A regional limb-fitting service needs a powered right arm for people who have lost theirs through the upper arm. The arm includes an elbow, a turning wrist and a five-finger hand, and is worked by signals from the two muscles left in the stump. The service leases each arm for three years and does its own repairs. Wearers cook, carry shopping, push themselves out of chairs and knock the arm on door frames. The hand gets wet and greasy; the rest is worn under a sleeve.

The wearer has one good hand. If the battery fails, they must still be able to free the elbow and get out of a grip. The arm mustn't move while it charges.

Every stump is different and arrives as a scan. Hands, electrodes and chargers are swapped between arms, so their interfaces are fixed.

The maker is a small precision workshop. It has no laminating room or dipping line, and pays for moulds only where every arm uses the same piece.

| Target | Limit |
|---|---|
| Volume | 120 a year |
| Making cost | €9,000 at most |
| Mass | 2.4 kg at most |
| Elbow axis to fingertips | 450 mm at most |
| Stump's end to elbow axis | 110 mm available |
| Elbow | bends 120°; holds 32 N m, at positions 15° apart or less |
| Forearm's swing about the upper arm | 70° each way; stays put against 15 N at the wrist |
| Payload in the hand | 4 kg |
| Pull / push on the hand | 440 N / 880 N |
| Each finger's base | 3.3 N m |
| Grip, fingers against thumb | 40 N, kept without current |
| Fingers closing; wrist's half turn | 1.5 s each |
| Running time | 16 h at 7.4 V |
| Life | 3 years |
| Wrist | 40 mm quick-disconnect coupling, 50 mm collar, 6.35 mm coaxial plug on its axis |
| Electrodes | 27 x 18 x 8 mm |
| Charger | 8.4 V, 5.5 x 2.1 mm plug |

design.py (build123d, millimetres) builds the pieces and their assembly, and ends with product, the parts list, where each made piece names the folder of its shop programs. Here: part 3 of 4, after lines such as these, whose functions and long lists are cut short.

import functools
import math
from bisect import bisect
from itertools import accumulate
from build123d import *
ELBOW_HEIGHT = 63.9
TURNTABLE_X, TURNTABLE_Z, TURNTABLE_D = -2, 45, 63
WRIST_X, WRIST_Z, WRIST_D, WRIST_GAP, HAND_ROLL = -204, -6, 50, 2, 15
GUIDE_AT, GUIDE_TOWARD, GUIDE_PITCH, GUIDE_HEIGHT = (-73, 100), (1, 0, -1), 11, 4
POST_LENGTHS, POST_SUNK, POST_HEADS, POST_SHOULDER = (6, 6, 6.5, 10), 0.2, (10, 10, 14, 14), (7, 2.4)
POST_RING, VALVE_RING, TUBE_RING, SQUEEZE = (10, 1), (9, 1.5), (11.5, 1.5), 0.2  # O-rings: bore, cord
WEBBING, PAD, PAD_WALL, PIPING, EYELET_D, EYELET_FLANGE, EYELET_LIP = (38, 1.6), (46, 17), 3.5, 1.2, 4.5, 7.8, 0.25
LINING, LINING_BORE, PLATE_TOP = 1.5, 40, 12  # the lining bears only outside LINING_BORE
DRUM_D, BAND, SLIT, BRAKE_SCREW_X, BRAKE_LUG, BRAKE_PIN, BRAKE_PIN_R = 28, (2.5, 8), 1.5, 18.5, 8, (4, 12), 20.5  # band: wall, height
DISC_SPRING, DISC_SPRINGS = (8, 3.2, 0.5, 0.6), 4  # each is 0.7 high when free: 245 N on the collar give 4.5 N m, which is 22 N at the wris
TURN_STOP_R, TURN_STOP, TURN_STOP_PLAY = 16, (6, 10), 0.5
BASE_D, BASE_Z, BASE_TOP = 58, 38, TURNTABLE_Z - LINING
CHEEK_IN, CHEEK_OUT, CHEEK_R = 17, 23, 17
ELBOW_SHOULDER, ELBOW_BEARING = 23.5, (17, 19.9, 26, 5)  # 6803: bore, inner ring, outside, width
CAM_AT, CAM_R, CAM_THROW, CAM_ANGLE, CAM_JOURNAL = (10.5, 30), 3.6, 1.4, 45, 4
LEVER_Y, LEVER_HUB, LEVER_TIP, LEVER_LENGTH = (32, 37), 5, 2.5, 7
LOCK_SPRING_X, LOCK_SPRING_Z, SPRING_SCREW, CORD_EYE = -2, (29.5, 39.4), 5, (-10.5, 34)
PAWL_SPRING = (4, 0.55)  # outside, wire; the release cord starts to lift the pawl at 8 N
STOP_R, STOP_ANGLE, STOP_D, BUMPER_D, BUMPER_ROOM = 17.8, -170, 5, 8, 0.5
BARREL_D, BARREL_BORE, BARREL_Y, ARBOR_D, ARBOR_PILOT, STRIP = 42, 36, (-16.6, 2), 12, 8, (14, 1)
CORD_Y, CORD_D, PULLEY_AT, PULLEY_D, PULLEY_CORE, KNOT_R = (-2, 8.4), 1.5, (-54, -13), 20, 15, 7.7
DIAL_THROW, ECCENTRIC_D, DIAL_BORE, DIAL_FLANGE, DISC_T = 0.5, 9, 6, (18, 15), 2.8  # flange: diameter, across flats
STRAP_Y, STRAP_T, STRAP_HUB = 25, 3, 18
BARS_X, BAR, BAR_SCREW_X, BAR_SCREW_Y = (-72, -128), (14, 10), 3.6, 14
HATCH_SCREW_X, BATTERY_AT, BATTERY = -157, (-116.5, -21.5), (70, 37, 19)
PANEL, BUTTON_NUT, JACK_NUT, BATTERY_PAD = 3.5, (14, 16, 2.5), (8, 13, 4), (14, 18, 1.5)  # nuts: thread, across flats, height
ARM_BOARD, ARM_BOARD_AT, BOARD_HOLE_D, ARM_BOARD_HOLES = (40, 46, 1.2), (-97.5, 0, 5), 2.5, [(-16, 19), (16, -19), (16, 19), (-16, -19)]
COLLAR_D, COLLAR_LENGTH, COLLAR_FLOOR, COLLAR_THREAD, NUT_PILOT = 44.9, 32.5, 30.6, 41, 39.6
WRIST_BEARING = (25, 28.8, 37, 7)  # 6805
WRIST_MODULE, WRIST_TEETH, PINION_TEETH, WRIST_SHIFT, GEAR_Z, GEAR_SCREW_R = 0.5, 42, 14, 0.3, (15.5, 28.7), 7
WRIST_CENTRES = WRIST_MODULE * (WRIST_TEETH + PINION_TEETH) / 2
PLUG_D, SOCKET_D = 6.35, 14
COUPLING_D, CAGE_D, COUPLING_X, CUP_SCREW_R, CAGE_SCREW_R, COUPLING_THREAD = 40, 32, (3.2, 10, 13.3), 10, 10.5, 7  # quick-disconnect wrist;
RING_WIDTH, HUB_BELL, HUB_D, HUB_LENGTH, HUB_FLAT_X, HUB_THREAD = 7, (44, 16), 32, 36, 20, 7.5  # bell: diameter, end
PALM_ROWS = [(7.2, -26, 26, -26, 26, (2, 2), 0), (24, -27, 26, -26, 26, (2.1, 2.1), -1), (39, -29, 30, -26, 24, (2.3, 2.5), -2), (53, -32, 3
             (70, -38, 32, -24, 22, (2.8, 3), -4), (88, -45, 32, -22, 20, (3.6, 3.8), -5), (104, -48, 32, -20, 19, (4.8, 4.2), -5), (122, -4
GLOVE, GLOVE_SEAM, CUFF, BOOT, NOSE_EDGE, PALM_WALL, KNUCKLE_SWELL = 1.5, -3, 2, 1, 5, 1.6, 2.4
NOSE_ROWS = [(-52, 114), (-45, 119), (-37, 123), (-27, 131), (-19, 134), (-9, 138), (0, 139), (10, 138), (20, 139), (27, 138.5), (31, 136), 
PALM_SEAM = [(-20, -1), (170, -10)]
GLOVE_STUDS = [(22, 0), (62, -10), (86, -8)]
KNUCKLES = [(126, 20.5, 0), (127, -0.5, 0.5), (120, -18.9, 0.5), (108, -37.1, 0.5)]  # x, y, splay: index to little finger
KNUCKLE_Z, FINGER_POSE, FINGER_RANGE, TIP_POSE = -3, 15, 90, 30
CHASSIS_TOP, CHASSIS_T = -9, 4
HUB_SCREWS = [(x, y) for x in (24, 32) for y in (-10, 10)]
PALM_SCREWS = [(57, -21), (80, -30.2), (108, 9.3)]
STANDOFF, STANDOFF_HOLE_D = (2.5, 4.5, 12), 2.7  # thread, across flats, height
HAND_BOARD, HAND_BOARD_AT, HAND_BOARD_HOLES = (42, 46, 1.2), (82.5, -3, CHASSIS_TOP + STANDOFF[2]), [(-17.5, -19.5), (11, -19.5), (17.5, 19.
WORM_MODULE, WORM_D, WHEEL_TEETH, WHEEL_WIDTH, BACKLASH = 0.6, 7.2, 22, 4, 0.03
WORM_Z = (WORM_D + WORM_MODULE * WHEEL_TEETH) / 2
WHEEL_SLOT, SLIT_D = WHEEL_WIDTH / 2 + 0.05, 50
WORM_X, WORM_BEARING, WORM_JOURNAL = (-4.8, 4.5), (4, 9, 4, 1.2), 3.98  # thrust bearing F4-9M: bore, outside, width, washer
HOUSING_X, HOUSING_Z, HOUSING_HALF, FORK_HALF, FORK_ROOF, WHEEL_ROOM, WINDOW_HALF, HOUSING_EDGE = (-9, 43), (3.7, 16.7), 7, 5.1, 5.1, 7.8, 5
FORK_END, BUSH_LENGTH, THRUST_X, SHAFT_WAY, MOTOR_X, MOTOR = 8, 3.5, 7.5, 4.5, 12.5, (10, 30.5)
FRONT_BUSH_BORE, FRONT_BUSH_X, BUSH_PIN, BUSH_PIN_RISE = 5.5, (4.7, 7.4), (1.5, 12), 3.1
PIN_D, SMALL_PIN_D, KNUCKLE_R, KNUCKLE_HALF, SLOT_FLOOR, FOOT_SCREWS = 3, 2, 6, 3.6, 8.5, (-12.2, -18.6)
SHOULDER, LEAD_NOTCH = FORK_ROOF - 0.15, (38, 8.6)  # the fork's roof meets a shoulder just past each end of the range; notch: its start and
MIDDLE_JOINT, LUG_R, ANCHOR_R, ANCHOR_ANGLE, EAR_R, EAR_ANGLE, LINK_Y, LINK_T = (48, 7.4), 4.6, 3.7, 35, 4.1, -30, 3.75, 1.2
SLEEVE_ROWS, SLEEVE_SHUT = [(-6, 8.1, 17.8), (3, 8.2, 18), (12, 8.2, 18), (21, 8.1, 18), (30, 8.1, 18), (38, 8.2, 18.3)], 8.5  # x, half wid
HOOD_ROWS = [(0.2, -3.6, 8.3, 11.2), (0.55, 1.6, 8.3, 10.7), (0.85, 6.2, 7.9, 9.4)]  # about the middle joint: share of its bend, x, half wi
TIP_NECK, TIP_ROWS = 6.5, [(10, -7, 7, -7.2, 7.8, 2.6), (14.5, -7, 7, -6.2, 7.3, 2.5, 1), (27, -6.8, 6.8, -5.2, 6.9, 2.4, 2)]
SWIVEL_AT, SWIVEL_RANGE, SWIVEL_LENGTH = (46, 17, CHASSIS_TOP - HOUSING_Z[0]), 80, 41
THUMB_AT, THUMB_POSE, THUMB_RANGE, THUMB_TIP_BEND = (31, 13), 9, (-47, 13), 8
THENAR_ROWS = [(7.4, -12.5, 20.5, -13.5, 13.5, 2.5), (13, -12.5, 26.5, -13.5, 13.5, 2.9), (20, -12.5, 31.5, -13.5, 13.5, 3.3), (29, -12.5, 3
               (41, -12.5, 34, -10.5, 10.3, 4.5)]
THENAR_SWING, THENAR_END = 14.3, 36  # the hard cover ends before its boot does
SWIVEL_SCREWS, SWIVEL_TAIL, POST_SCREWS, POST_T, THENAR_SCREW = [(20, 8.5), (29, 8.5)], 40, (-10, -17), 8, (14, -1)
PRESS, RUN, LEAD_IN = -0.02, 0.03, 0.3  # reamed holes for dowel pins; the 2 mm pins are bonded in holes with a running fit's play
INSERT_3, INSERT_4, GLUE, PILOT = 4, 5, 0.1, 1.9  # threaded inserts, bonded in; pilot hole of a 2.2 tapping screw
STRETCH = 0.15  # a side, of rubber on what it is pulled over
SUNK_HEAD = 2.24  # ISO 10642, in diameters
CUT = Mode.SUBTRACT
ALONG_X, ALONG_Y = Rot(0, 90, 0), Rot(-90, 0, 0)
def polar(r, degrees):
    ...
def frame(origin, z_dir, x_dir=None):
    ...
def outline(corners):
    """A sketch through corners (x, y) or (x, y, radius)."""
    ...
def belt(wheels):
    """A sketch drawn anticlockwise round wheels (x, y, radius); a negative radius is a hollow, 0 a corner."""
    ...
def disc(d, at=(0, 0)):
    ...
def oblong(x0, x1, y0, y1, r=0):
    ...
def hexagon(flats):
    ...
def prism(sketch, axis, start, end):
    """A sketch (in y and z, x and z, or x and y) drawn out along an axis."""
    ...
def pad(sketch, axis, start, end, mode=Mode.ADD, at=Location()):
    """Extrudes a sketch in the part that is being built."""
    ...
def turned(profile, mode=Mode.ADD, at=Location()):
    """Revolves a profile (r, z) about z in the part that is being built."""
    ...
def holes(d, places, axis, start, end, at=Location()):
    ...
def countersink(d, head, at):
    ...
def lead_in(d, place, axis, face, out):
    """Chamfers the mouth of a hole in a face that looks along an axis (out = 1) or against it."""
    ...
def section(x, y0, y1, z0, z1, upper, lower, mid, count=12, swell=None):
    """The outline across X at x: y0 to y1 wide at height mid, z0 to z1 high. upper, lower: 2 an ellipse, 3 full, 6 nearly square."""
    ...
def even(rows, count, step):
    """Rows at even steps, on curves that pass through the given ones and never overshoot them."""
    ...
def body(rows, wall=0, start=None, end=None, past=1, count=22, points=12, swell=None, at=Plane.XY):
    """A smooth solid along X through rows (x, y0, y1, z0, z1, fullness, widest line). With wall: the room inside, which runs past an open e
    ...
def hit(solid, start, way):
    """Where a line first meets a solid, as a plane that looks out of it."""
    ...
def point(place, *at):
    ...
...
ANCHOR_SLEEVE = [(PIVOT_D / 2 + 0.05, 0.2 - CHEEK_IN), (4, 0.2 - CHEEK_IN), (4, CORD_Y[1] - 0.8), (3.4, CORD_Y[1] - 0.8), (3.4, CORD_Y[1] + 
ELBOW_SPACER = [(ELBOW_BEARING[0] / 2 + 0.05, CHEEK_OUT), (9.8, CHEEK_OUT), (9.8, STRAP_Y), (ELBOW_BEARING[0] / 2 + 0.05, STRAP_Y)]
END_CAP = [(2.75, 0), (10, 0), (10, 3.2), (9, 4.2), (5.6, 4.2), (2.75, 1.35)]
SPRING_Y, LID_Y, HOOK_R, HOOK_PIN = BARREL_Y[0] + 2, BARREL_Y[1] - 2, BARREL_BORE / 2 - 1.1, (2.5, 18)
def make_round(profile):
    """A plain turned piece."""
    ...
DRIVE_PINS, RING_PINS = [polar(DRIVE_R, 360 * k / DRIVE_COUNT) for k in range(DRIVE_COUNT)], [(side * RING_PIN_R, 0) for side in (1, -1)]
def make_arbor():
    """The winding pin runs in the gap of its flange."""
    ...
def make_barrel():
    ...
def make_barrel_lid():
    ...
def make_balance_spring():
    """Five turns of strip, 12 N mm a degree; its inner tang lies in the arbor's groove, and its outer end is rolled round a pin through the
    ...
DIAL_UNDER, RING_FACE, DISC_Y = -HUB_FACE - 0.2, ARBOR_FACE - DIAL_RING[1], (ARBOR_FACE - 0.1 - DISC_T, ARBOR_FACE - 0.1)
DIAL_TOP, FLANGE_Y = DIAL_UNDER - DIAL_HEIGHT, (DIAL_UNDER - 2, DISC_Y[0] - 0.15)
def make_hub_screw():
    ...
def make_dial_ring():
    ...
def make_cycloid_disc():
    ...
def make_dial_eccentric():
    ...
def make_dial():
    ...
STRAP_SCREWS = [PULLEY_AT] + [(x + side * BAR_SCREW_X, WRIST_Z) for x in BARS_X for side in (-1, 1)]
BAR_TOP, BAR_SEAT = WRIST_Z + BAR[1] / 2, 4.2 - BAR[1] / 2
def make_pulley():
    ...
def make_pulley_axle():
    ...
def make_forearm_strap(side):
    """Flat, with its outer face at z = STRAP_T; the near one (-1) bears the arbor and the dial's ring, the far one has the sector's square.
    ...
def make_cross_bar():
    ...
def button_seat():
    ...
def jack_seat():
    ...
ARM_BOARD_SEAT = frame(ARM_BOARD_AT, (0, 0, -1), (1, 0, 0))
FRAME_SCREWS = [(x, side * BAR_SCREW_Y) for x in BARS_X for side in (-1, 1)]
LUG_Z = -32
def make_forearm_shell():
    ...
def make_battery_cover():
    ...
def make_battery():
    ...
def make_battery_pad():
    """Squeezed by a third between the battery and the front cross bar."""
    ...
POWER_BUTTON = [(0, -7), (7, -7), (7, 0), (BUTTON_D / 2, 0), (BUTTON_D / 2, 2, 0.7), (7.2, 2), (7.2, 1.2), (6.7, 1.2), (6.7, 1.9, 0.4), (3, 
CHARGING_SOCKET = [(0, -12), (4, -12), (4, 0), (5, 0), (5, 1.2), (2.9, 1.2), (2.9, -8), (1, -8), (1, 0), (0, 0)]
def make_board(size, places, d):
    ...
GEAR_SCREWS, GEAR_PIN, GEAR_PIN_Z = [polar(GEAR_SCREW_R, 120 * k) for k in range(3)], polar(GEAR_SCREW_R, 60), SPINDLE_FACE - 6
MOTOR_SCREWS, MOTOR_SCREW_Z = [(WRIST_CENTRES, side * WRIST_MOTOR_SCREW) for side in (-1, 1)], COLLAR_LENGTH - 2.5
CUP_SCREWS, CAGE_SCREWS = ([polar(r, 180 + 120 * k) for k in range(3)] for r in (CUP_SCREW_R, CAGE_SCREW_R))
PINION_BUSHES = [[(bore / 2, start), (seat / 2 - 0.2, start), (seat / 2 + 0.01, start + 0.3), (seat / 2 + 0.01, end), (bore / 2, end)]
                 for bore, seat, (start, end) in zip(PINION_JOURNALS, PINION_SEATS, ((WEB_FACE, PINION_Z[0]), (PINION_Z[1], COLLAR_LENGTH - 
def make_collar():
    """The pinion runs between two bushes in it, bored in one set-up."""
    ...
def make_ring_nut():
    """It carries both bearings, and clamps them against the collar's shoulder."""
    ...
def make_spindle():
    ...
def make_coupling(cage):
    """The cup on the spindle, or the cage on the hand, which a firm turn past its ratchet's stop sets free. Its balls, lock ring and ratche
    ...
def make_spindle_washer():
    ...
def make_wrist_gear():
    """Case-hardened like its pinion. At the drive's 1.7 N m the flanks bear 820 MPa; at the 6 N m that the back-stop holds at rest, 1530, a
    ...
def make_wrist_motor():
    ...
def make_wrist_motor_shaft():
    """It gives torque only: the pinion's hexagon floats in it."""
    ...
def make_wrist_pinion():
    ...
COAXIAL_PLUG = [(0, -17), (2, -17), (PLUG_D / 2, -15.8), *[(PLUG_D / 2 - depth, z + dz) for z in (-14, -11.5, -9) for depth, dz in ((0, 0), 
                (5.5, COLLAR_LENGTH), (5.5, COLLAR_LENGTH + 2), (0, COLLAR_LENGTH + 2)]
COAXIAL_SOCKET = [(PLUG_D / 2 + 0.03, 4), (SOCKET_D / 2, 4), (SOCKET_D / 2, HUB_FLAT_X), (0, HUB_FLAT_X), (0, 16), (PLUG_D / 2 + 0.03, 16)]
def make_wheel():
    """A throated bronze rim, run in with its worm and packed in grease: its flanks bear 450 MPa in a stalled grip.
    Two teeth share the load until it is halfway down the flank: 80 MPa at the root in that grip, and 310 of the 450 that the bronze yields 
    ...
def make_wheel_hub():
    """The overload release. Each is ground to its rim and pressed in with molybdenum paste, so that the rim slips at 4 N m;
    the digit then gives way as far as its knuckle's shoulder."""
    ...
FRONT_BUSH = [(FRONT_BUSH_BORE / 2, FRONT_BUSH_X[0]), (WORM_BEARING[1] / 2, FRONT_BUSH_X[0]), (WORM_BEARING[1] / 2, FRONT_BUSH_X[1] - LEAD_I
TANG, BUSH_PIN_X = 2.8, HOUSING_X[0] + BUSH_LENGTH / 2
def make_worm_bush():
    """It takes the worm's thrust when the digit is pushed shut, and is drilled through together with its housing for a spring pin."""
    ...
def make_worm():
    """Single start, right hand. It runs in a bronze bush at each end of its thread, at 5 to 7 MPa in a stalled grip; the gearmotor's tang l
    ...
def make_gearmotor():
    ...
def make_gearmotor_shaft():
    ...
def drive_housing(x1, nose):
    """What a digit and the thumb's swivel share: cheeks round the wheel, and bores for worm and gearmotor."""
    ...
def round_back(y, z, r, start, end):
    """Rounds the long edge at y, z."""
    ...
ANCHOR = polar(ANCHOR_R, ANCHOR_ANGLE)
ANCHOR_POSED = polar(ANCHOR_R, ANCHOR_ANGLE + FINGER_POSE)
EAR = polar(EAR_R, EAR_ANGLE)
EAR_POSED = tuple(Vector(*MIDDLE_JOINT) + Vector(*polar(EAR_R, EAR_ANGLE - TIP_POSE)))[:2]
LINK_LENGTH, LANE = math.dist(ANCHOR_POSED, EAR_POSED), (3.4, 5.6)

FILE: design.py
def make_finger_housing():
    x1, (z0, z1), (x, z) = HOUSING_X[1], HOUSING_Z, MIDDLE_JOINT
    with BuildPart() as part:
        drive_housing(x1, [(x - 5.2, z0 - 3.1, -3.1), (x, z, LUG_R), (x1 + 1.6, z + LUG_R + 1.6, -1.6)])
        pad(oblong(HOUSING_X[0] - 5, FORK_END, -FORK_HALF, FORK_HALF, 1.6), "Z", -9, FORK_ROOF, CUT)
        pad(oblong(-WINDOW_HALF, WINDOW_HALF, -FORK_HALF, FORK_HALF, 1.6), "Z", -9, WHEEL_ROOM, CUT)
        pad(oblong(x1, 60, -FORK_HALF, FORK_HALF), "Z", -9, 20, CUT)
        for side in (-1, 1):
            pad(belt([(at, side * (LANE[0] + FORK_HALF) / 2, (FORK_HALF - LANE[0]) / 2) for at in (FORK_END - 0.5, x1 + 1)]), "Z", -9, LANE[1], CUT)
            round_back(side * HOUSING_HALF, z1, HOUSING_EDGE, -12, x1 + 0.6)
        pad(belt([(at, -(LANE[0] + FORK_HALF) / 2, (FORK_HALF - LANE[0]) / 2) for at in (LEAD_NOTCH[0], x1 + 1)]), "Z", z0, LEAD_NOTCH[1], CUT)
        holes(PIN_D + PRESS, [(0, 0), MIDDLE_JOINT], "Y", -9, 9)
        for place in ((0, 0), MIDDLE_JOINT):
            lead_in(PIN_D, place, "Y", -HOUSING_HALF, -1)
        holes(2.2, [ANCHOR_POSED], "Y", -9, 9)  # the anchor pin goes in dry through the link, and is bonded or driven out from the other side
    return part.part


def make_swivel_housing():
    x1, z0 = SWIVEL_TAIL, HOUSING_Z[0]
    (first, y), (last, _) = SWIVEL_SCREWS
    with BuildPart() as part:
        drive_housing(x1, [(x1, z0, 0)])
        for room in (disc(2 * WHEEL_ROOM), oblong(-20, 20, -9, z0)):
            pad(room, "Y", -WHEEL_SLOT, 12, CUT)
        pad(oblong(first - 3.5, last + 3.5, z0, z0 + 7), "Y", 6, y + 3)
        holes(2.5, SWIVEL_SCREWS, "Z", 0, 20)
        holes(PIN_D + RUN, [(0, 0)], "Y", -9, 0)
        lead_in(MOTOR[0], (0, WORM_Z), "X", x1, 1)
    return part.part


def make_knuckle():
    end, back = FOOT_SCREWS[1] - 2.9, 0.3 - SLOT_FLOOR
    with BuildPart() as part:
        for sketch in (disc(2 * KNUCKLE_R), outline([(end, -KNUCKLE_R), (SHOULDER, -KNUCKLE_R), (SHOULDER, 0), (0, SHOULDER), (back, SHOULDER, 0.5), (back, 1, 1.7), (end, 1, 1)])):
            pad(sketch, "Y", -KNUCKLE_HALF, KNUCKLE_HALF)
        pad(disc(3.2, (-3.9, 0)), "Y", 0.1 - FORK_HALF, FORK_HALF - 0.1)
        pad(oblong(-SLOT_FLOOR, 12, -WHEEL_SLOT, WHEEL_SLOT), "Z", -9, 9, CUT)
        holes(PIN_D + RUN, [(0, 0)], "Y", -9, 9)
        holes(SMALL_PIN_D + RUN, [ANCHOR], "Y", -9, 9)
        lead_in(SMALL_PIN_D, ANCHOR, "Y", KNUCKLE_HALF, 1)
        holes(2.5, [(x, 0) for x in FOOT_SCREWS], "Z", -9, 9)
    return part.part


def make_link():
    with BuildPart() as part:
        pad(belt([(0, 0, 1.9), (2.9, -3.3, -2), (LINK_LENGTH - 2.9, -3.3, -2), (LINK_LENGTH, 0, 1.9), (LINK_LENGTH - 2.9, 3.3, -2), (2.9, 3.3, -2)]), "Z", 0, LINK_T)
        holes(SMALL_PIN_D + RUN, [(0, 0), (LINK_LENGTH, 0)], "Z", -1, 3)
    return part.part


def tip_tang():
    """The blade that a fingertip is bonded on."""
    return outline([(0, -3.2), (6.5, -3.2), (21, 1, 1.2), (21, 4.2, 1.2), (6.5, 4.4), (0, 4.4)])


def make_tip_core(thumb=False):
    """A finger's has an ear for the link; the thumb's has a heel that spans the motor's bore and bears on its housing above and below."""
    gap = MIDDLE_JOINT[0] - HOUSING_X[1] - 0.02
    heel = [tuple(Vector(-gap, z).rotate(Axis.Z, THUMB_TIP_BEND))[:2] for z in (4.6, -3.7, HOUSING_Z[1] - MIDDLE_JOINT[1] - 0.3)]
    hub = belt([(*heel[0], 0), (*heel[1], 0), (0, 0, 4.7), (4, 0.6, 3.8)]) if thumb else belt([(0, 0, 4.4), (*EAR, 2.2), (4, 0.6, 3.8)])
    with BuildPart() as part:
        pad(tip_tang(), "Y", -KNUCKLE_HALF, KNUCKLE_HALF)
        pad(hub, "Y", -KNUCKLE_HALF, KNUCKLE_HALF)
        if thumb:
            pad(outline([heel[2], heel[0], (0, 0), (0, 4.4), (-3.7, 4.4, 1.6), (-3.7, heel[2][1])]), "Y", -KNUCKLE_HALF, KNUCKLE_HALF)
        pad(disc(2.2, (-0.6, 3.1)), "Y", 0.1 - FORK_HALF, FORK_HALF - 0.1)
        holes(PIN_D + RUN, [(0, 0)], "Y", -9, 9)
        if not thumb:
            holes(SMALL_PIN_D + RUN, [EAR], "Y", -9, 9)
    return part.part


# The glove is one closed skin of soft silicone, Shore 20 A, which stretches and folds over the joints for about 0.1 N m each. The shop can't dip it, so it is moulded in segments that are bonded edge to edge
def on_middle_joint(bend):
    return Pos(MIDDLE_JOINT[0], 0, MIDDLE_JOINT[1]) * Rot(0, bend, 0)


def tip_neck():
    _, y0, y1, z0, z1, _ = TIP_ROWS[0]
    return oblong(y0 + 1, y1 - 1, z0 + 1, z1 - 1, 5)

@functools.cache
def sleeve_form(thumb=False):
    """From the knuckle over the middle joint to the fingertip's neck: its outer body, what is trimmed off beside the knuckle, and the room inside."""
    (z0, z1), (_, joint_z), (mouth, *rim, full) = HOUSING_Z, MIDDLE_JOINT, TIP_ROWS[0]
    bend, under, fullness = (THUMB_TIP_BEND, 1.8, 5) if thumb else (TIP_POSE, -1.4, 3.6)
    on_joint = lambda x, angle: (*tuple(point(on_middle_joint(angle), x, 0, 0))[::2], angle)
    rows = [(x, joint_z, 0, half, under - thumb * max(x - 30, 0) / 8 - joint_z, back - joint_z, 3.3, fullness, 1) for x, half, back in SLEEVE_ROWS]
    rows += [(*on_joint(x, share * bend), half, -8.2 + 0.5 * (thumb or x > 5), back, 3.3, 3.6, 1) for share, x, half, back in HOOD_ROWS]
    rows.append((*on_joint(mouth, bend), *rim[1:], full, full, sum(rim[2:]) / 2))
    wires = [Pos(x, 0, z) * Rot(0, angle, 0) * section(0, -half, half, *rest) for x, z, angle, half, *rest in even(rows, 22, lambda a, b: math.dist(a[:2], b[:2]))]
    side, top, floor = HOUSING_HALF - STRETCH, z1 - STRETCH, (z0 + STRETCH, 0.3) if thumb else (0.3, 3.4)
    lumen = lambda low, r, high: Plane.YZ * outline([(-side, low, r), (side, low, r), (side, high, HOUSING_EDGE), (-side, high, HOUSING_EDGE)]).outer_wire()
    inside = [Pos(x, 0, 0) * lumen(*floor, top) for x in (SLEEVE_ROWS[0][0] - 14, SLEEVE_ROWS[-1][0])]
    inside += [Pos(HOUSING_X[1] + 0.3, 0, 0) * lumen(1.2 if thumb else 0.3, 3.4, top), on_middle_joint(0.85 * bend) * Pos(4.4, 0, 0) * lumen(-6.5, 4, 8.4)]
    inside += [on_middle_joint(bend) * Pos(x, 0, 0) * (Plane.YZ * tip_neck()).outer_wire() for x in (TIP_NECK, mouth)]
    trim = prism(outline([(-20, 4.4), (SLEEVE_SHUT - 2, 4.4, 1), (SLEEVE_SHUT, 2), (SLEEVE_SHUT, -9), (-20, -9)]), "Y", -20, 20)
    return Solid.make_loft(wires), trim, Solid.make_loft(inside, ruled=True)


def tip_form():
    outer = body(TIP_ROWS, end=(8, "dome"), count=20).fuse(prism(tip_neck(), "X", TIP_NECK, TIP_ROWS[0][0]))
    return outer, prism(oblong(-20, 20, -20, 20), "X", -20, TIP_NECK), prism(tip_tang(), "Y", -KNUCKLE_HALF, KNUCKLE_HALF)


def make_moulded(form):
    outer, trim, room = form
    with BuildPart() as part:
        add(outer)
        add(trim, mode=CUT)
        add(room, mode=CUT)
    return part.part


BAR_HALF, BAR_WIDE, ROUND_END, PIN_DEPTH = 5, 5.8, 7.5, 7.5
THUMB_ANCHOR = (THUMB_AT[0], THUMB_AT[1] - ANCHOR_R)


def make_swivel():
    (x, y), start = THUMB_AT, WHEEL_WIDTH / 2
    with BuildPart() as part:
        pad(outline([(start, -BAR_HALF), (SWIVEL_LENGTH, -BAR_HALF), (SWIVEL_LENGTH, BAR_HALF), (x + 5, BAR_HALF, 2), (x + 5, y + 5, 5), (x - 5, y + 5, 5), (x - 5, BAR_HALF, 2), (19, BAR_HALF), (17, BAR_WIDE), (start, BAR_WIDE)]), "Z", -BAR_HALF, BAR_HALF)
        add(prism(disc(20), "X", 0, ROUND_END).cut(prism(disc(2 * BAR_WIDE - 0.1), "X", 0, ROUND_END)), mode=CUT)
        holes(SLIT_D, [(x, BAR_HALF + 0.2 + SLIT_D / 2)], "Z", -WHEEL_SLOT, WHEEL_SLOT)
        holes(PIN_D + RUN, [THUMB_AT], "Z", -9, 9)
        holes(SMALL_PIN_D + RUN, [THUMB_ANCHOR], "Z", -9, 9)
        holes(PIN_D + PRESS, [(0, 0)], "X", 0, start + PIN_DEPTH)
        holes(PIN_D + PRESS, [(0, 0)], "X", SWIVEL_LENGTH - PIN_DEPTH, 50)
        holes(SMALL_PIN_D + RUN, [(ANCHOR_R, 0)], "X", 0, start + PIN_DEPTH - 1)
        holes(2.5, [THENAR_SCREW], "Z", -9, 9)
    return part.part


POST_X = SWIVEL_LENGTH + 0.1


def make_swivel_post():
    z0 = HOUSING_Z[0]
    with BuildPart() as part:
        pad(outline([(-4, z0, 1.3), (-4, -4, 4), (4, -4, 4), (4, z0 + 6, 4), (POST_SCREWS[1] - 3.5, z0 + 6, 1), (POST_SCREWS[1] - 3.5, z0)]), "X", POST_X, POST_X + POST_T)
        holes(PIN_D + RUN, [(0, 0)], "X", 0, 60)
        holes(2.5, [(POST_X + POST_T / 2, y) for y in POST_SCREWS], "Z", 0, 20)
    return part.part


ON_THUMB = Pos(*THUMB_AT, 0) * Rot(0, 0, THUMB_POSE) * Rot(-90, 0, 0)
THENAR_X = (THENAR_ROWS[0][0], THENAR_ROWS[-1][0])


@functools.cache
def thenar_body(wall=0):
    """The ball of the thumb, with its ends drawn in as far as its sides."""
    solid = body(THENAR_ROWS, wall, count=14)
    return solid & prism(disc(120), "X", THENAR_X[0] + wall, THENAR_X[1] - wall) if wall else solid


def make_thenar_cover():
    x, start = THUMB_AT[0], THENAR_X[0] + BOOT + 0.1
    with BuildPart() as part:
        add(thenar_body(BOOT + 0.1))
        add(body(THENAR_ROWS, BOOT + 1.6, count=14).cut(prism(outline([(0, -20), (18, -20), (18, 7.4), (start + 1.6, 7.4), (start + 1.6, 40), (0, 40)]), "Z", -20, 20)), mode=CUT)
        pad(outline([(x - 13.5, 26), (x - 11, 40), (50, 40), (50, 5), (x - 13.5, 5)]), "Z", -9, 9, CUT)
        holes(120, [(0, 0)], "X", THENAR_END, 50)
        pad(oblong(-BAR_HALF - 0.1, BAR_WIDE + 0.1, -BAR_HALF - 0.1, BAR_HALF + 0.1), "X", 0, 19, CUT)
        holes(2.8, [THENAR_SCREW], "Z", -20, 0)
        holes(5.2, [THENAR_SCREW], "Z", -20, -9)
    return part.part


def boot_mouth():
    """What is left open toward the palm."""
    return prism(oblong(-40, 7, -6, 30), "X", 0, 50)


def make_thumb_boot():
    """The glove's skin over the ball of the thumb, from the palm's halves to the thumb's sleeve."""
    with BuildPart() as part:
        add(thenar_body())
        add(thenar_body(BOOT), mode=CUT)
        add(boot_mouth(), mode=CUT)
        add(ON_THUMB * sleeve_form(True)[0], mode=CUT)
    return part.part


# ================================================================ Palm
ON_KNUCKLES = [Pos(x, y, KNUCKLE_Z) * Rot(0, 0, splay) for x, y, splay in KNUCKLES]
ON_SWIVEL = Pos(*SWIVEL_AT)
ON_SWIVEL_HOUSING = ON_SWIVEL * Rot(0, 0, -90)
flat_point = lambda place, x, y: tuple(point(place, x, y, 0))[:2]
HAND_BOARD_SEAT = Pos(*HAND_BOARD_AT)
STANDOFFS = [flat_point(HAND_BOARD_SEAT, *p) for p in HAND_BOARD_HOLES]
CHASSIS_SCREWS = [flat_point(at, x, 0) for at in ON_KNUCKLES for x in FOOT_SCREWS] + [flat_point(ON_SWIVEL_HOUSING, *p) for p in SWIVEL_SCREWS] + [flat_point(ON_SWIVEL, POST_X + POST_T / 2, y) for y in POST_SCREWS] + STANDOFFS
WRIST_RING = [(COUPLING_D / 2 + 0.5, 0), (WRIST_D / 2 - 0.5, 0), (WRIST_D / 2, 0.5), (WRIST_D / 2, RING_WIDTH - 0.3), (WRIST_D / 2 - 0.3, RING_WIDTH), (HUB_BELL[0] / 2, RING_WIDTH), (HUB_BELL[0] / 2, HUB_BELL[1]), (HUB_D / 2, HUB_BELL[1]),
              (HUB_D / 2, HUB_LENGTH - 0.5), (HUB_D / 2 - 0.5, HUB_LENGTH), ((SOCKET_D + GLUE) / 2, HUB_LENGTH), ((SOCKET_D + GLUE) / 2, COUPLING_X[2]), (COUPLING_D / 2, COUPLING_X[2]), (COUPLING_D / 2, 0.5)]


def make_wrist_ring():
    with BuildPart() as part:
        turned(WRIST_RING, at=ALONG_X)
        pad(oblong(HUB_FLAT_X, 50, -20, 20), "Z", -20, CHASSIS_TOP, CUT)
        holes(3, HUB_SCREWS, "Z", CHASSIS_TOP, CHASSIS_TOP + HUB_THREAD)
        holes(3, CAGE_SCREWS, "Z", COUPLING_X[2], COUPLING_X[2] + COUPLING_THREAD, ALONG_X)
    return part.part


def chassis_outline():
    index, middle, ring, little = ON_KNUCKLES
    x, y, edge = *SWIVEL_AT[:2], -8.2
    return outline([(HUB_FLAT_X + 0.1, -14.5, 1), (38, -14.5, 6), (55, -25.5, 6), (82, -35, 4), (*flat_point(little, -22, -3.6), 2.5), (*flat_point(little, edge, -4), 1), (*flat_point(little, edge, 9.5), 1), (*flat_point(ring, edge, -8), 1),
                    (*flat_point(ring, edge, 9.5), 1), (*flat_point(middle, edge, -8.3), 1), (*flat_point(index, edge, 4.2), 1), (*flat_point(index, -26, 4.2), 3), (x + POST_X + POST_T + 0.6, y + 3, 1), (x + POST_X + POST_T + 0.6, y - 6, 1), (x + POST_X + 0.1, y - 6, 1), (x + POST_X + 0.1, y - THENAR_SWING, 1),
                    (x + 7, y - THENAR_SWING, 1), (x + 7, y - 10, 1), (x - 8, y - 10, 1), (x - 9, 14.5, 1), (HUB_FLAT_X + 0.1, 14.5, 1)])


def make_chassis():
    """Flat, with its countersunk palm side up."""
    over = Rot(180, 0, 0)
    with BuildPart() as part:
        pad(chassis_outline(), "Z", -CHASSIS_T, 0, at=over)
        holes(3.4, PALM_SCREWS, "Z", -9, 9, over)
        for places, d, head in ((CHASSIS_SCREWS, 2.8, SUNK_HEAD * 2.5), (HUB_SCREWS, 3.4, SUNK_HEAD * 3)):
            holes(d, places, "Z", -9, 9, over)
            for x, y in places:
                countersink(d, head, Pos(x, -y, CHASSIS_T))
    return part.part


def knuckle_swell(x, y):
    return KNUCKLE_SWELL * sum(math.exp(-((y - ky) / 6.5) ** 2 - ((x - kx + 2) / 15) ** 2) for kx, ky, _ in KNUCKLES)


@functools.cache
def palm_body(wall=0):
    return body(PALM_ROWS, wall, past=wall, count=24, points=24, swell=knuckle_swell)


def palm_side(side, gap=0.05):
    """The half of space on the back (1) or palm (-1) side of the covers' seam."""
    (x0, z0), (x1, z1) = PALM_SEAM
    return prism(outline([(x0, z0 + side * gap), (x1, z1 + side * gap), (x1, side * 50), (x0, side * 50)]), "Y", -70, 60)


def palm_trim(reach, r):
    """What is cut from a cover: all beyond a scalloped line that lies reach past each knuckle, and the window that the thumb swings in."""
    scallops = [(x + far, y + side * 7.4, r) for (x, y, _), far in zip(KNUCKLES, reach) for side in (1, -1)]
    line = [(scallops[0][0] - 5, 45), *scallops, (scallops[-1][0] - 6, -60)]
    webs = [(min(a[0], b[0]) - 2.5, (a[1] + b[1]) / 2, 0.8) for a, b in zip(scallops[1::2], scallops[2::2])]
    for k, web in enumerate(webs):
        line.insert(3 + 3 * k, web)
    swing = belt([(0, 0, THENAR_SWING), (*polar(40, -SWIVEL_RANGE), THENAR_SWING), (40, -40, 1), (40, 0, THENAR_SWING)])
    return [prism(outline([*line, (170, -60), (170, 45)]), "Z", -50, 50), ON_SWIVEL * prism(swing, "X", THENAR_X[0] - 0.5, THENAR_X[1] + 0.5)]


@functools.cache
def glove_studs(side):
    """Pegs inside the glove that press into the covers."""
    return [prism(disc(4 + 2 * STRETCH, p), "Z", z - side * (PALM_WALL + 0.6), z + side * 0.8) for p in GLOVE_STUDS for z in [hit(palm_body(GLOVE), (*p, side * 50), (0, 0, -side)).origin.Z]]


@functools.cache
def glove_body(wall=0):
    """The palm, rounded shut over the knuckles."""
    rows, wires = even(NOSE_ROWS, 16, lambda a, b: b[0] - a[0]), []
    for k, (y, x) in enumerate(rows):
        (y0, x0), (y1, x1) = rows[max(k - 1, 0)], rows[min(k + 1, len(rows) - 1)]
        x -= wall * math.hypot(1, (x1 - x0) / (y1 - y0))
        wires.append(Pos(0, y, 0) * (Plane.XZ * outline([(0, -45), (x, 0.9 * wall + x / 10 - 30.5, 13 - wall), (x, 21 - 0.85 * wall, 25 - wall), (0, 50)])).outer_wire())
    solid, start = (palm_body(wall) & Solid.make_loft(wires)).solid(), PALM_ROWS[5][0]
    nose = Shell([face for face in solid.faces() if face.bounding_box().min.X > start])
    return solid.fillet(NOSE_EDGE - wall, [edge for edge in nose.edges() if sum(edge in face.edges() for face in nose.faces()) == 1])


def glove_side(side):
    return prism(oblong(-20, 170, -70, 60), "Z", GLOVE_SEAM, side * 50)


def glove_mouths():
    """What passes through the palm's skin and is bonded in it: four sleeves, and the thumb's boot."""
    return [at * Rot(0, FINGER_POSE, 0) * sleeve_form()[0] for at in ON_KNUCKLES] + [ON_SWIVEL * thenar_body()]


def glove_cuff():
    """A lip that grips the wrist ring's bell."""
    start = PALM_ROWS[0][0]
    return ALONG_X * make_tube(HUB_BELL[0] - 2 * STRETCH, WRIST_D + 0.6, start, start + CUFF)


@functools.cache
def glove_skin():
    with BuildPart() as part:
        add(glove_body())
        add(glove_body(GLOVE), mode=CUT)
        for mouth in glove_mouths():
            add(mouth, mode=CUT)
        add(glove_cuff())
    return part.part


def make_glove(side):
    with BuildPart() as part:
        add(glove_skin())
        add(glove_side(side), mode=Mode.INTERSECT)
        add(glove_studs(side))
    return part.part


PALM_SCREW_Z = CHASSIS_TOP - CHASSIS_T - 1.5


def make_palm_cover(side):
    foot = CHASSIS_TOP if side > 0 else CHASSIS_TOP - CHASSIS_T
    bosses = [prism(disc(7 if side > 0 else 8.4, p), "Z", foot, side * 30) for p in PALM_SCREWS]
    with BuildPart() as part:
        add(palm_body(GLOVE + 0.1))
        add(palm_body(GLOVE + 0.1 + PALM_WALL), mode=CUT)
        add(palm_side(side), mode=Mode.INTERSECT)
        add([boss & palm_body(GLOVE + 0.9) for boss in bosses])
        add(palm_trim([-12, -12, -13, -13] if side > 0 else [-11, -12, -20, -24], 1), mode=CUT)
        pad(oblong(-60, 60, -60, 60), "X", 0, PALM_ROWS[0][0] + CUFF + 0.2, CUT)
        holes(4, GLOVE_STUDS, "Z", side * 10, side * 30)
        holes(2 * WHEEL_ROOM, [(0, 0)], "X", -3, 3, ON_SWIVEL)
        if side > 0:
            holes(INSERT_3 + GLUE, PALM_SCREWS, "Z", foot, foot + 6)
        else:
            holes(3.4, PALM_SCREWS, "Z", -30, 0)
            holes(6, PALM_SCREWS, "Z", -30, PALM_SCREW_Z)
    return part.part


# ================================================================ Standard parts
def make_screw(kind, d, length):
    """ISO 4762 cap, ISO 7380 button, ISO 10642 countersunk, ISO 4026 set, or a tapping screw."""
    head, high = {"button": ({2.5: 4.7, 3: 5.7}.get(d), 0.55 * d), "cap": ({1.6: 3, 3: 5.5, 4: 7}.get(d), d), "tapping": (4.2, 1.8), "sunk": (SUNK_HEAD * d, 0), "set": (d, 0)}[kind]
    top = {"button": [(d / 2, 0), (head / 2, 0), (head / 2, 0.15 * high), (0.38 * head, 0.75 * high, 0.3 * d), (0.2 * head, high)], "cap": [(d / 2, 0), (head / 2, 0), (head / 2, high, 0.1 * d)],
           "tapping": [(d / 2, 0), (head / 2, 0), (head / 2, high, 0.9)], "sunk": [(d / 2, (d - head) / 2), (head / 2, 0)], "set": [(d / 2, 0)]}[kind]
    with BuildPart() as part:
        turned([(0, -length), (0.4 * d, -length), (d / 2, 0.12 * d - length), *top, (0, high)])
        pad(outline([polar((0.29 if kind == "set" else 0.36) * d, 60 * k) for k in range(6)]), "Z", high - 0.4 * d, high + 1, CUT)
    return part.part


def make_pin(d, length):
    return make_round([(0, 0), (0.4 * d, 0), (d / 2, 0.1 * d), (d / 2, length - 0.1 * d), (0.4 * d, length), (0, length)])


def make_tube(bore, outside, start, end):
    return make_round([(bore / 2, start), (outside / 2, start), (outside / 2, end), (bore / 2, end)])


def make_coil(size, length):
    outer, wire = size
    return make_tube(outer - 2 * wire, outer, 0, length)


def make_bearing(size):
    bore, ring, outside, width = size
    edge, race = 0.3 if bore > 10 else 0.15, outside / 2 - 0.14 * (outside - bore)
    both_ends = lambda half: make_round([*half, *[(r, width - z) for r, z in half[::-1]]])
    return both_ends([(bore / 2, edge), (bore / 2 + edge, 0), (ring / 2, 0)]), both_ends([(ring / 2 + 0.05, 0.3), (race, 0.3), (race, 0), (outside / 2 - edge, 0), (outside / 2, edge)])


def make_thrust_bearing(size):
    """The shaft's washer, and the housing's washer with the ball cage."""
    bore, outside, width, washer = size
    return make_tube(bore, outside - 0.2, 0, washer), make_round([(bore / 2 + 0.1, washer + 0.02), (outside / 2 - 0.2, washer + 0.02), (outside / 2 - 0.2, width - washer), (outside / 2, width - washer),
                                                                  (outside / 2, width - 0.15), (outside / 2 - 0.15, width), (bore / 2 + 0.1, width)])


def make_nut(d, flats, high):
    with BuildPart() as part:
        pad(hexagon(flats), "Z", 0, high)
        holes(d, [(0, 0)], "Z", 0, high)
    return part.part


EYELET_HIGH = WEBBING[1] + 2 * EYELET_LIP
EYELET = [(1.7, 0), (EYELET_FLANGE / 2, 0), (EYELET_FLANGE / 2, EYELET_LIP), (EYELET_D / 2, EYELET_LIP), (EYELET_D / 2, EYELET_HIGH - EYELET_LIP), (EYELET_FLANGE / 2, EYELET_HIGH - EYELET_LIP),
          (EYELET_FLANGE / 2, EYELET_HIGH), (1.7, EYELET_HIGH)]


def make_binding_post(length):
    with BuildPart() as part:
        turned([(0, -1.8), (2.5, -1.7, 6), (5, -1, 0.6), (5, 0), (2, 0), (2, length), (1.5, length), (1.5, 0.6), (0, 0.6)])
        for turn in (0, 90):
            pad(outline([(-2.4, -2), (2.4, -2), (0.7, -0.2), (-0.7, -0.2)]), "Y", -0.4, 0.4, CUT, Rot(0, 0, turn))
    return part.part


def make_o_ring(bore, cord):
    with BuildPart() as part:
        Torus((bore + cord) / 2, cord / 2)
    return part.part


# ================================================================ Places
ELBOW = Pos(0, 0, ELBOW_HEIGHT)
UPPER = ELBOW * ALONG_ARM
TURNTABLE = UPPER * ON_TURNTABLE
AXLE = ELBOW * ALONG_Y
CAM = UPPER * frame((CAM_AT[0], 0, CAM_AT[1]), (0, 1, 0), (1, 0, -1))
LOCK_MOTOR = CAM * Pos(0, 0, CAM_FACE) * Rot(180, 0, 0)
ON_STUD = TURNTABLE * Pos(0, 0, STUD_TOP)
ON_DISC = AXLE * Pos(DIAL_THROW, 0, 0)
PULLEY_AXIS = ELBOW * Pos(PULLEY_AT[0], 0, PULLEY_AT[1]) * ALONG_Y
WRIST = ELBOW * frame((WRIST_X, 0, WRIST_Z), (1, 0, 0), (0, 0, 1))
SPINDLE_TURN = HAND_ROLL + 90
HAND = ELBOW * frame((WRIST_X - WRIST_GAP, 0, WRIST_Z), (0, -1, 0), (-1, 0, 0)) * Rot(HAND_ROLL, 0, 0)
ON_SPINDLE = HAND * frame((-WRIST_GAP, 0, 0), (-1, 0, 0), (0, 0, -1))
ON_COUPLING = HAND * ALONG_X
PINION_AXIS = WRIST * Pos(WRIST_CENTRES, 0, 0)
ON_WRIST_MOTOR = PINION_AXIS * Pos(0, 0, COLLAR_LENGTH)
ON_PINION = PINION_AXIS * Rot(0, 0, 180 + 180 / PINION_TEETH + SPINDLE_TURN * WRIST_TEETH / PINION_TEETH)
FLIP = Rot(180, 0, 0)

FINGERS = ["index", "middle", "ring", "little"]
KNUCKLE_AT = [HAND * at for at in ON_KNUCKLES]
SWIVEL = HAND * ON_SWIVEL
THUMB = SWIVEL * ON_THUMB
DIGITS = [at * Rot(0, FINGER_POSE, 0) for at in KNUCKLE_AT] + [THUMB]
DRIVES = DIGITS + [HAND * ON_SWIVEL_HOUSING]
WHEEL_ANGLES = [ANCHOR_ANGLE + FINGER_POSE] * 4 + [-90 - THUMB_POSE, 180]  # where each wheel's anchor pin lies, seen from its housing
WHEELS = [at * Rot(90, 0, 0) * Rot(0, 0, angle) for at, angle in zip(DRIVES, WHEEL_ANGLES)]
BORES = [at * frame((0, 0, WORM_Z), (1, 0, 0), (0, 0, -1)) for at in DRIVES]
WORMS = [at * Rot(0, 0, WHEEL_TEETH * (angle - 90)) for at, angle in zip(BORES, WHEEL_ANGLES)]
TIPS = [at * on_middle_joint(bend) for at, bend in zip(DIGITS, [TIP_POSE] * 4 + [THUMB_TIP_BEND])]
LINKS = [at * frame((ANCHOR_POSED[0], LINK_Y + LINK_T, ANCHOR_POSED[1]), (0, -1, 0), (EAR_POSED[0] - ANCHOR_POSED[0], 0, EAR_POSED[1] - ANCHOR_POSED[1])) for at in DIGITS[:4]]


def across(at, x, z, y):
    """A pin or washer that starts at y and runs toward +y."""
    return at * Pos(x, y, z) * ALONG_Y


if __name__ == "__main__":
    seats, guide, port = [(ELBOW * seat, inside) for seat, _, inside in socket_seats()], ELBOW * guide_seat(), ELBOW * port_seat()
    electrodes = [ELBOW * seat for seat in electrode_seats()]
    over_strap, eyelet = Pos(0, 0, EYELET_HIGH), make_round(EYELET)
    straps = [ELBOW * frame((0, side * STRAP_Y, 0), (0, side, 0), (-side, 0, 0)) for side in (-1, 1)]
    arm_board, hand_board = ELBOW * ARM_BOARD_SEAT, HAND * HAND_BOARD_SEAT
    elbow_bearings = [AXLE * Pos(0, 0, y) for y in (-CHEEK_OUT, CHEEK_OUT - ELBOW_BEARING[3])]
    wrist_bearings = [WRIST * Pos(0, 0, k * WRIST_BEARING[3]) for k in range(2)]
    stack = TURNTABLE * BRAKE_SCREW
    under_chassis = lambda x, y: HAND * Pos(x, y, CHASSIS_TOP - CHASSIS_T) * FLIP
    (elbow_inner, elbow_outer), (wrist_inner, wrist_outer), (worm_inner, worm_outer) = make_bearing(ELBOW_BEARING), make_bearing(WRIST_BEARING), make_thrust_bearing(WORM_BEARING)
    button = {(d, length): make_screw("button", d, length) for d, length in ((3, 5), (3, 6), (3, 8), (3, 10), (2.5, 6), (2.5, 12), (2.5, 20))}
    sunk = {(d, length): make_screw("sunk", d, length) for d, length in ((3, 8), (3, 10), (3, 16), (2.5, 10), (5, 12))}
    pin = {size: make_pin(*size) for size in ((2, 10), (2.5, 6), (2.5, 8), (3, 6), (3, 14), (3, 16), (5, 12), (5, 45), TURN_STOP, BRAKE_PIN, HOOK_PIN)}
    insert_3, insert_4, tapping = make_tube(3, INSERT_3, -4, 0), make_tube(4, INSERT_4, -6, 0), make_screw("tapping", 2.2, 6.5)
    electrode, post, disc_spring, cross_bar = make_electrode(), make_binding_post(POST_LENGTHS[0]), make_disc_spring(), make_cross_bar()
    electrode_seal, post_ring, electrode_plug, standoff = make_electrode_seal(), make_o_ring(*POST_RING), make_electrode_plug(), make_nut(*STANDOFF)
    frame_screw, motor_screw, stud_screw = make_screw("cap", 4, 12), make_screw("cap", 1.6, 5), make_screw("cap", 3, 20)
    knuckle, wheel, worm, bush, housing, link, core = make_knuckle(), make_wheel(), make_worm(), make_worm_bush(), make_finger_housing(), make_link(), make_tip_core()
    wheel_hub, front_bush, bush_pin = make_wheel_hub(), make_round(FRONT_BUSH), make_tube(0.9, BUSH_PIN[0] + 0.04, -BUSH_PIN[1] / 2, BUSH_PIN[1] / 2)
    gearmotor, shaft, sleeve, fingertip = make_gearmotor(), make_gearmotor_shaft(), make_moulded(sleeve_form()), make_moulded(tip_form())

    assembly = Compound(children=[
        ELBOW * IN_PRINTER.inverse() * make_socket_shell(),  # Socket shell-1
        ELBOW * make_liner(),  # Liner-1
        *[at * electrode for at in electrodes],  # Electrode
        *[at * electrode_seal for at in electrodes],  # Electrode seal
        *[at * Pos(0, 0, -inside) * post for at, inside in seats[:2]],  # Binding post
        seats[2][0] * Pos(0, 0, -POST_LENGTHS[2]) * make_sealed_post(POST_LENGTHS[2]),  # Sealed post-1
        seats[3][0] * Pos(0, 0, -POST_LENGTHS[3]) * make_sealed_post(POST_LENGTHS[3]),  # Long binding post-1
        *[at * Pos(0, 0, POST_RING[1] * (1 - SQUEEZE) / 2 - inside) * post_ring for at, inside in seats[2:]],  # Post seal
        port * Pos(0, 0, sum(VALVE_GROOVE) / 2) * make_o_ring(*VALVE_RING),  # Valve seal-1
        port * Pos(0, 0, sum(TUBE_GROOVE) / 2) * make_o_ring(*TUBE_RING),  # Tube seal-1
        port * make_valve_tube(),  # Valve tube-1
        port * make_valve(),  # Valve-1
        guide * make_cord_guide(),  # Cord guide-1
        ELBOW * make_strap(-1),  # Front webbing-1
        ELBOW * make_strap(1),  # Back webbing-1
        ELBOW * make_pad(),  # Armpit pad-1
        *[at * eyelet for at, _ in seats[:2]],  # Eyelet
        TURNTABLE * make_lamination_ring(),  # Lamination ring-1
        TURNTABLE * Pos(0, 0, -LINING) * make_friction_disc(),  # Friction disc-1
        TURNTABLE * make_turntable_plate(),  # Turntable plate-1
        *[TURNTABLE * at * sunk[3, 8] for at in RING_SCREWS],  # Ring screw
        TURNTABLE * make_round(TURNTABLE_BUSH),  # Turntable bush-1
        TURNTABLE * make_stud(),  # Stud-1
        *[TURNTABLE * Pos(*p, STUD_SCREW_Z) * stud_screw for p in STUD_SCREWS],  # Stud screw
        TURNTABLE * make_brake_collar(),  # Brake collar-1
        TURNTABLE * Pos(-BRAKE_PIN_R, 0, PLATE_TOP - BRAKE_PIN[1] / 2) * pin[BRAKE_PIN],  # Brake pin-1
        *[stack * Pos(0, 0, k * DISC_SPRING[3]) * at * disc_spring for k in range(1, DISC_SPRINGS, 2) for at in (FLIP, Location())],  # Disc spring
        stack * Pos(0, 0, DISC_SPRINGS * DISC_SPRING[3]) * make_screw("cap", 3, 16),  # Brake screw-1
        ON_STUD * make_electrode_connector(),  # Electrode connector-1
        *[ON_STUD * Pos(*p, CONNECTOR[1] - ELECTRODE_PLUG[2] / 2) * electrode_plug for p in PLUG_PLACES],  # Electrode plug
        UPPER * make_yoke(),  # Yoke-1
        UPPER * make_elbow_cover(-1),  # Near elbow cover-1
        UPPER * make_elbow_cover(1),  # Far elbow cover-1
        *[UPPER * at * Pos(0, 0, TURNTABLE_D / 2 - 0.6) * button[2.5, 6] for at in COVER_SCREWS],  # Cover screw
        *[at * elbow_inner for at in elbow_bearings],  # Elbow bearing inner
        *[at * elbow_outer for at in elbow_bearings],  # Elbow bearing outer

        across(UPPER, *STOP, CHEEK_OUT - 12) * pin[STOP_D, 12],  # Stop pin-1
        across(UPPER, *STOP, 0) * make_tube(STOP_D - 2 * STRETCH, BUMPER_D, CHEEK_OUT - 11.5, CHEEK_IN),  # Bumper-1
        UPPER * make_pawl(),  # Pawl-1
        across(UPPER, *PIVOT, -22.5) * pin[5, 45],  # Pawl pin-1
        across(UPPER, *PIVOT, 0) * make_round(ANCHOR_SLEEVE),  # Anchor sleeve-1
        UPPER * Pos(LOCK_SPRING_X, LOCK_Y, LOCK_SPRING_Z[0]) * make_coil(PAWL_SPRING, LOCK_SPRING_Z[1] - LOCK_SPRING_Z[0]),  # Pawl spring-1
        UPPER * Pos(LOCK_SPRING_X, LOCK_Y, LOCK_SPRING_Z[1] + SPRING_SCREW) * make_screw("set", SPRING_SCREW, SPRING_SCREW),  # Spring screw-1
        CAM * make_lock_cam(),  # Lock cam-1
        across(UPPER, *CAM_STOP, CHEEK_OUT - 10) * pin[2, 10],  # Cam stop pin-1
        CAM * make_lock_lever(),  # Lock lever-1
        CAM * Pos(CAM_FLAT + 3, 0, sum(LEVER_Y) / 2) * ALONG_X * make_screw("set", 2.5, 3),  # Lever screw-1
        ELBOW * make_sector(),  # Sector-1
        AXLE * make_round(ELBOW_SPACER),  # Elbow spacer-1
        AXLE * Pos(0, 0, STRAP_Y + STRAP_T) * make_round(END_CAP),  # End cap-1
        AXLE * Pos(0, 0, STRAP_Y + STRAP_T + END_CAP[3][1]) * sunk[5, 12],  # End screw-1
        AXLE * make_arbor(),  # Arbor-1
        AXLE * make_barrel(),  # Barrel-1
        AXLE * make_barrel_lid(),  # Barrel lid-1
        AXLE * make_balance_spring(),  # Balance spring-1
        AXLE * Pos(HOOK_R, 0, (sum(BARREL_Y) - HOOK_PIN[1]) / 2) * pin[HOOK_PIN],  # Hook pin-1
        AXLE * make_dial_ring(),  # Dial ring-1
        ON_DISC * make_cycloid_disc(),  # Cycloid disc-1
        AXLE * make_dial_eccentric(),  # Dial eccentric-1
        AXLE * make_dial(),  # Dial-1
        AXLE * make_hub_screw(),  # Hub screw-1
        AXLE * Pos(0, 0, FLANGE_Y[0] - 0.5) * make_tube(6.4, 12, 0, 0.5),  # Dial washer-1
        *[ON_DISC * Pos(*p, DISC_Y[0]) * pin[3, 6] for p in DRIVE_PINS],  # Drive pin
        AXLE * Pos(*RING_PINS[0], RING_FACE) * pin[2.5, 6],  # Short pin-1
        AXLE * Pos(*RING_PINS[1], RING_FACE) * pin[2.5, 8],  # Winding pin-1
        UPPER * Pos(*STOP_PIN, BASE_Z) * pin[TURN_STOP],  # Turntable pin-1
        straps[0] * make_forearm_strap(-1),  # Near strap-1
        straps[1] * make_forearm_strap(1),  # Far strap-1
        *[ELBOW * Pos(x, 0, WRIST_Z) * cross_bar for x in BARS_X],  # Cross bar
        PULLEY_AXIS * make_pulley_axle(),  # Pulley axle-1
        PULLEY_AXIS * make_pulley(),  # Pulley-1
        *[at * Pos(-side * x, z, STRAP_T) * sunk[3, 8] for side, at in zip((-1, 1), straps) for x, z in STRAP_SCREWS],  # Strap screw
        ELBOW * make_forearm_shell(),  # Forearm shell-1
        *[ELBOW * Pos(*p, BAR_TOP) * FLIP * insert_4 for p in FRAME_SCREWS],  # Frame insert
        *[ELBOW * Pos(*p, WRIST_Z + BAR_SEAT) * FLIP * frame_screw for p in FRAME_SCREWS],  # Frame screw
        ELBOW * make_battery_cover(),  # Battery cover-1
        ELBOW * make_battery(),  # Battery-1
        ELBOW * button_seat() * make_round(POWER_BUTTON),  # Power button-1
        ELBOW * jack_seat() * make_round(CHARGING_SOCKET),  # Charging socket-1
        ELBOW * button_seat() * Pos(0, 0, -PANEL) * FLIP * make_nut(*BUTTON_NUT),  # Button nut-1
        ELBOW * jack_seat() * Pos(0, 0, -PANEL) * FLIP * make_nut(*JACK_NUT),  # Socket nut-1
        ELBOW * Pos(BARS_X[1], 0, WRIST_Z - BAR[1] / 2 - BATTERY_PAD[2]) * make_battery_pad(),  # Battery pad-1
        arm_board * make_board(ARM_BOARD, ARM_BOARD_HOLES, BOARD_HOLE_D),  # Arm board-1
        WRIST * make_collar(),  # Collar-1
        WRIST * make_ring_nut(),  # Ring nut-1
        *[at * wrist_inner for at in wrist_bearings],  # Wrist bearing inner
        *[at * wrist_outer for at in wrist_bearings],  # Wrist bearing outer
        ON_SPINDLE * make_spindle(),  # Spindle-1
        ON_SPINDLE * make_spindle_washer(),  # Spindle washer-1
        ON_SPINDLE * make_wrist_gear(),  # Wrist gear-1
        ON_WRIST_MOTOR * make_wrist_motor(),  # Wrist motor-1
        ON_SPINDLE * Pos(*GEAR_PIN, GEAR_PIN_Z) * pin[3, 14],  # Gear pin-1
        *[ON_SPINDLE * Pos(*p, GEAR_Z[1]) * button[2.5, 20] for p in GEAR_SCREWS],  # Gear screw
        ON_PINION * Pos(0, 0, COLLAR_LENGTH) * make_wrist_motor_shaft(),  # Wrist motor shaft-1
        ON_PINION * make_wrist_pinion(),  # Wrist pinion-1
        PINION_AXIS * make_round(PINION_BUSHES[0]),  # Outer pinion bush-1
        PINION_AXIS * make_round(PINION_BUSHES[1]),  # Inner pinion bush-1
        *[WRIST * Pos(*p, MOTOR_SCREW_Z) * FLIP * motor_screw for p in MOTOR_SCREWS],  # Motor screw
        WRIST * make_round(COAXIAL_PLUG),  # Coaxial plug-1
        HAND * ALONG_X * make_round(COAXIAL_SOCKET),  # Coaxial socket-1
        HAND * make_wrist_ring(),  # Wrist ring-1
        ON_COUPLING * make_coupling(False),  # Coupling cup-1
        ON_COUPLING * make_coupling(True),  # Coupling cage-1
        *[ON_COUPLING * Pos(*p, COUPLING_X[0]) * sunk[3, 8] for p in CUP_SCREWS],  # Cup screw
        *[ON_COUPLING * Pos(*p, COUPLING_X[0] + 0.2) * FLIP * sunk[3, 16] for p in CAGE_SCREWS],  # Cage screw
        HAND * Pos(0, 0, CHASSIS_TOP) * FLIP * make_chassis(),  # Chassis-1
        *[under_chassis(*p) * sunk[3, 10] for p in HUB_SCREWS],  # Hub bolt
        *[under_chassis(*p) * sunk[2.5, 10] for p in CHASSIS_SCREWS],  # Chassis screw
        *[at * knuckle for at in KNUCKLE_AT],  # Knuckle
        *[at * housing for at in DIGITS],  # Finger housing
        DRIVES[5] * make_swivel_housing(),  # Swivel housing-1
        *[at * wheel for at in WHEELS],  # Worm wheel
        *[at * wheel_hub for at in WHEELS],  # Wheel hub
        *[at * worm for at in WORMS],  # Worm
        *[at * bush for at in BORES],  # Worm bush
        *[across(at, BUSH_PIN_X, WORM_Z + BUSH_PIN_RISE, 0) * bush_pin for at in DRIVES],  # Bush pin
        *[at * front_bush for at in BORES],  # Front bush
        *[at * Pos(0, 0, THRUST_X) * worm_inner for at in BORES],  # Worm bearing inner
        *[at * Pos(0, 0, THRUST_X) * worm_outer for at in BORES],  # Worm bearing outer
        *[at * gearmotor for at in [b * Pos(0, 0, MOTOR_X) for b in BORES] + [LOCK_MOTOR]],  # Gearmotor
        *[at * shaft for at in [w * Pos(0, 0, MOTOR_X) for w in WORMS] + [LOCK_MOTOR]],  # Gearmotor shaft
        *[at * link for at in LINKS],  # Link
        *[at * core for at in TIPS[:4]],  # Tip core
        TIPS[4] * make_tip_core(True),  # Thumb core-1
        *[across(at, 0, 0, -7) * pin[3, 14] for at in DIGITS],  # Knuckle pin
        *[across(at, 0, 0, -7) * pin[3, 14] for at in TIPS],  # Middle pin
        *[at * Pos(ANCHOR_R, 0, -5 if at is not WHEELS[5] else -8) * pin[2, 10] for at in WHEELS],  # Anchor pin
        *[across(at, *EAR, -5) * pin[2, 10] for at in TIPS[:4]],  # Ear pin
        *[at * sleeve for at in DIGITS[:4]],  # Finger sleeve
        THUMB * make_moulded(sleeve_form(True)),  # Thumb sleeve-1
        *[at * fingertip for at in TIPS],  # Fingertip
        SWIVEL * make_swivel(),  # Swivel-1
        SWIVEL * make_swivel_post(),  # Swivel post-1
        *[SWIVEL * Pos(x, 0, 0) * ALONG_X * pin[3, 16] for x in (-7, SWIVEL_LENGTH - 7.4)],  # Swivel pin
        SWIVEL * make_thenar_cover(),  # Thenar cover-1
        SWIVEL * make_thumb_boot(),  # Thumb boot-1
        HAND * make_palm_cover(1),  # Back cover-1
        HAND * make_palm_cover(-1),  # Palm cover-1
        hand_board * make_board(HAND_BOARD, HAND_BOARD_HOLES, STANDOFF_HOLE_D),  # Hand board-1
        *[HAND * Pos(*p, CHASSIS_TOP) * standoff for p in STANDOFFS],  # Standoff
        *[hand_board * Pos(*p, HAND_BOARD[2]) * button[2.5, 6] for p in HAND_BOARD_HOLES],  # Standoff screw
        HAND * make_glove(1),  # Glove back-1
        HAND * make_glove(-1),  # Glove palm-1
        *[at * insert_3 for at in [guide, guide * Pos(GUIDE_PITCH, 0, 0), ELBOW * Pos(HATCH_SCREW_X, 0, LUG_Z) * FLIP] + [HAND * Pos(*p, CHASSIS_TOP) * FLIP for p in PALM_SCREWS]],  # Insert
        *[at * button[3, 5] for at, _ in seats[2:]],  # Screw M3x5
        *[at * button[3, 6] for at in (seats[0][0] * over_strap, seats[1][0] * over_strap, ELBOW * Pos(HATCH_SCREW_X, 0, LUG_Z - 2) * FLIP)],  # Screw M3x6
        *[at * button[3, 8] for at in (guide * Pos(0, 0, GUIDE_HEIGHT), guide * Pos(GUIDE_PITCH, 0, GUIDE_HEIGHT), ELBOW * Pos(BARS_X[0], 0, WRIST_Z - BAR[1] / 2 - 3) * FLIP)],  # Screw M3x8
        *[at * button[3, 10] for at in [HAND * Pos(*p, PALM_SCREW_Z) * FLIP for p in PALM_SCREWS]],  # Screw M3x10
        SWIVEL * Pos(*THENAR_SCREW, -9) * FLIP * button[2.5, 12],  # Screw M2.5x12-1
        *[arm_board * Pos(*p, ARM_BOARD[2]) * tapping for p in ARM_BOARD_HOLES],  # Board screw
    ])

    # ================================================================ The product
    def at(place, *p):
        return [round(v, 3) for v in point(place, *(p or (0, 0, 0)))]

    def along(place, *v):
        return [round(c, 6) for c in way(place, *v)]

    def copies(name, *numbers):
        return [f"{name}-{n}" for n in numbers]

    def ones(*names):
        return [f"{name}-1" for name in names]

    def made(name, material, finish, **more):
        return name, {"folder": name.lower().replace(" ", "_"), "material": material, "finish": finish, **more}

    def bought(name, what, finish=None, **more):
        return name, {"bought": what, **({"finish": finish} if finish else {}), **more}

    def thread(male, d, pitch, start, end):
        return {"male": male, "d": d, "pitch": pitch, "from": list(start), "to": list(end)}

    ALU, HARD_ALU, STAINLESS, SHEET, ALLOY = "aluminium 6061-T6", "aluminium 7075-T6", "stainless steel 303", "stainless steel 304", "alloy steel 42CrMo4"
    GEAR_STEEL = "case-hardening steel 16MnCr5"
    GLOSS, MATT, SKIN, ANODISED, CLOTH = "#0d1220 paint", "#0e1018 plastic", "#0c0f1a rubber", "black anodised aluminium", "#0b0b12 fabric"
    GEARMOTOR = "coreless DC motor 10 x 30 with planetary gearhead 48:1, 7.4 V 2.5 W, 310 rpm, 0.12 N m peak, with Hall counter"
    ROTATOR = "DC motor 16 x 52 with planetary gearhead 120:1 and two-way back-stop clutch that holds 2 N m, 7.4 V 5 W, 84 rpm, 0.6 N m peak, with Hall counter and a 4 mm hexagon socket in its output"
    QUICK_WRIST = "prosthetic quick-disconnect wrist, 40 mm: coupling cup, and ball cage with lock ring and ratchet, twist release"
    ELECTRODE_SET = "miniature keyed connector set, 2 x 3 poles, 1 A: socket block 10 mm with leads, and two right-angle plugs"
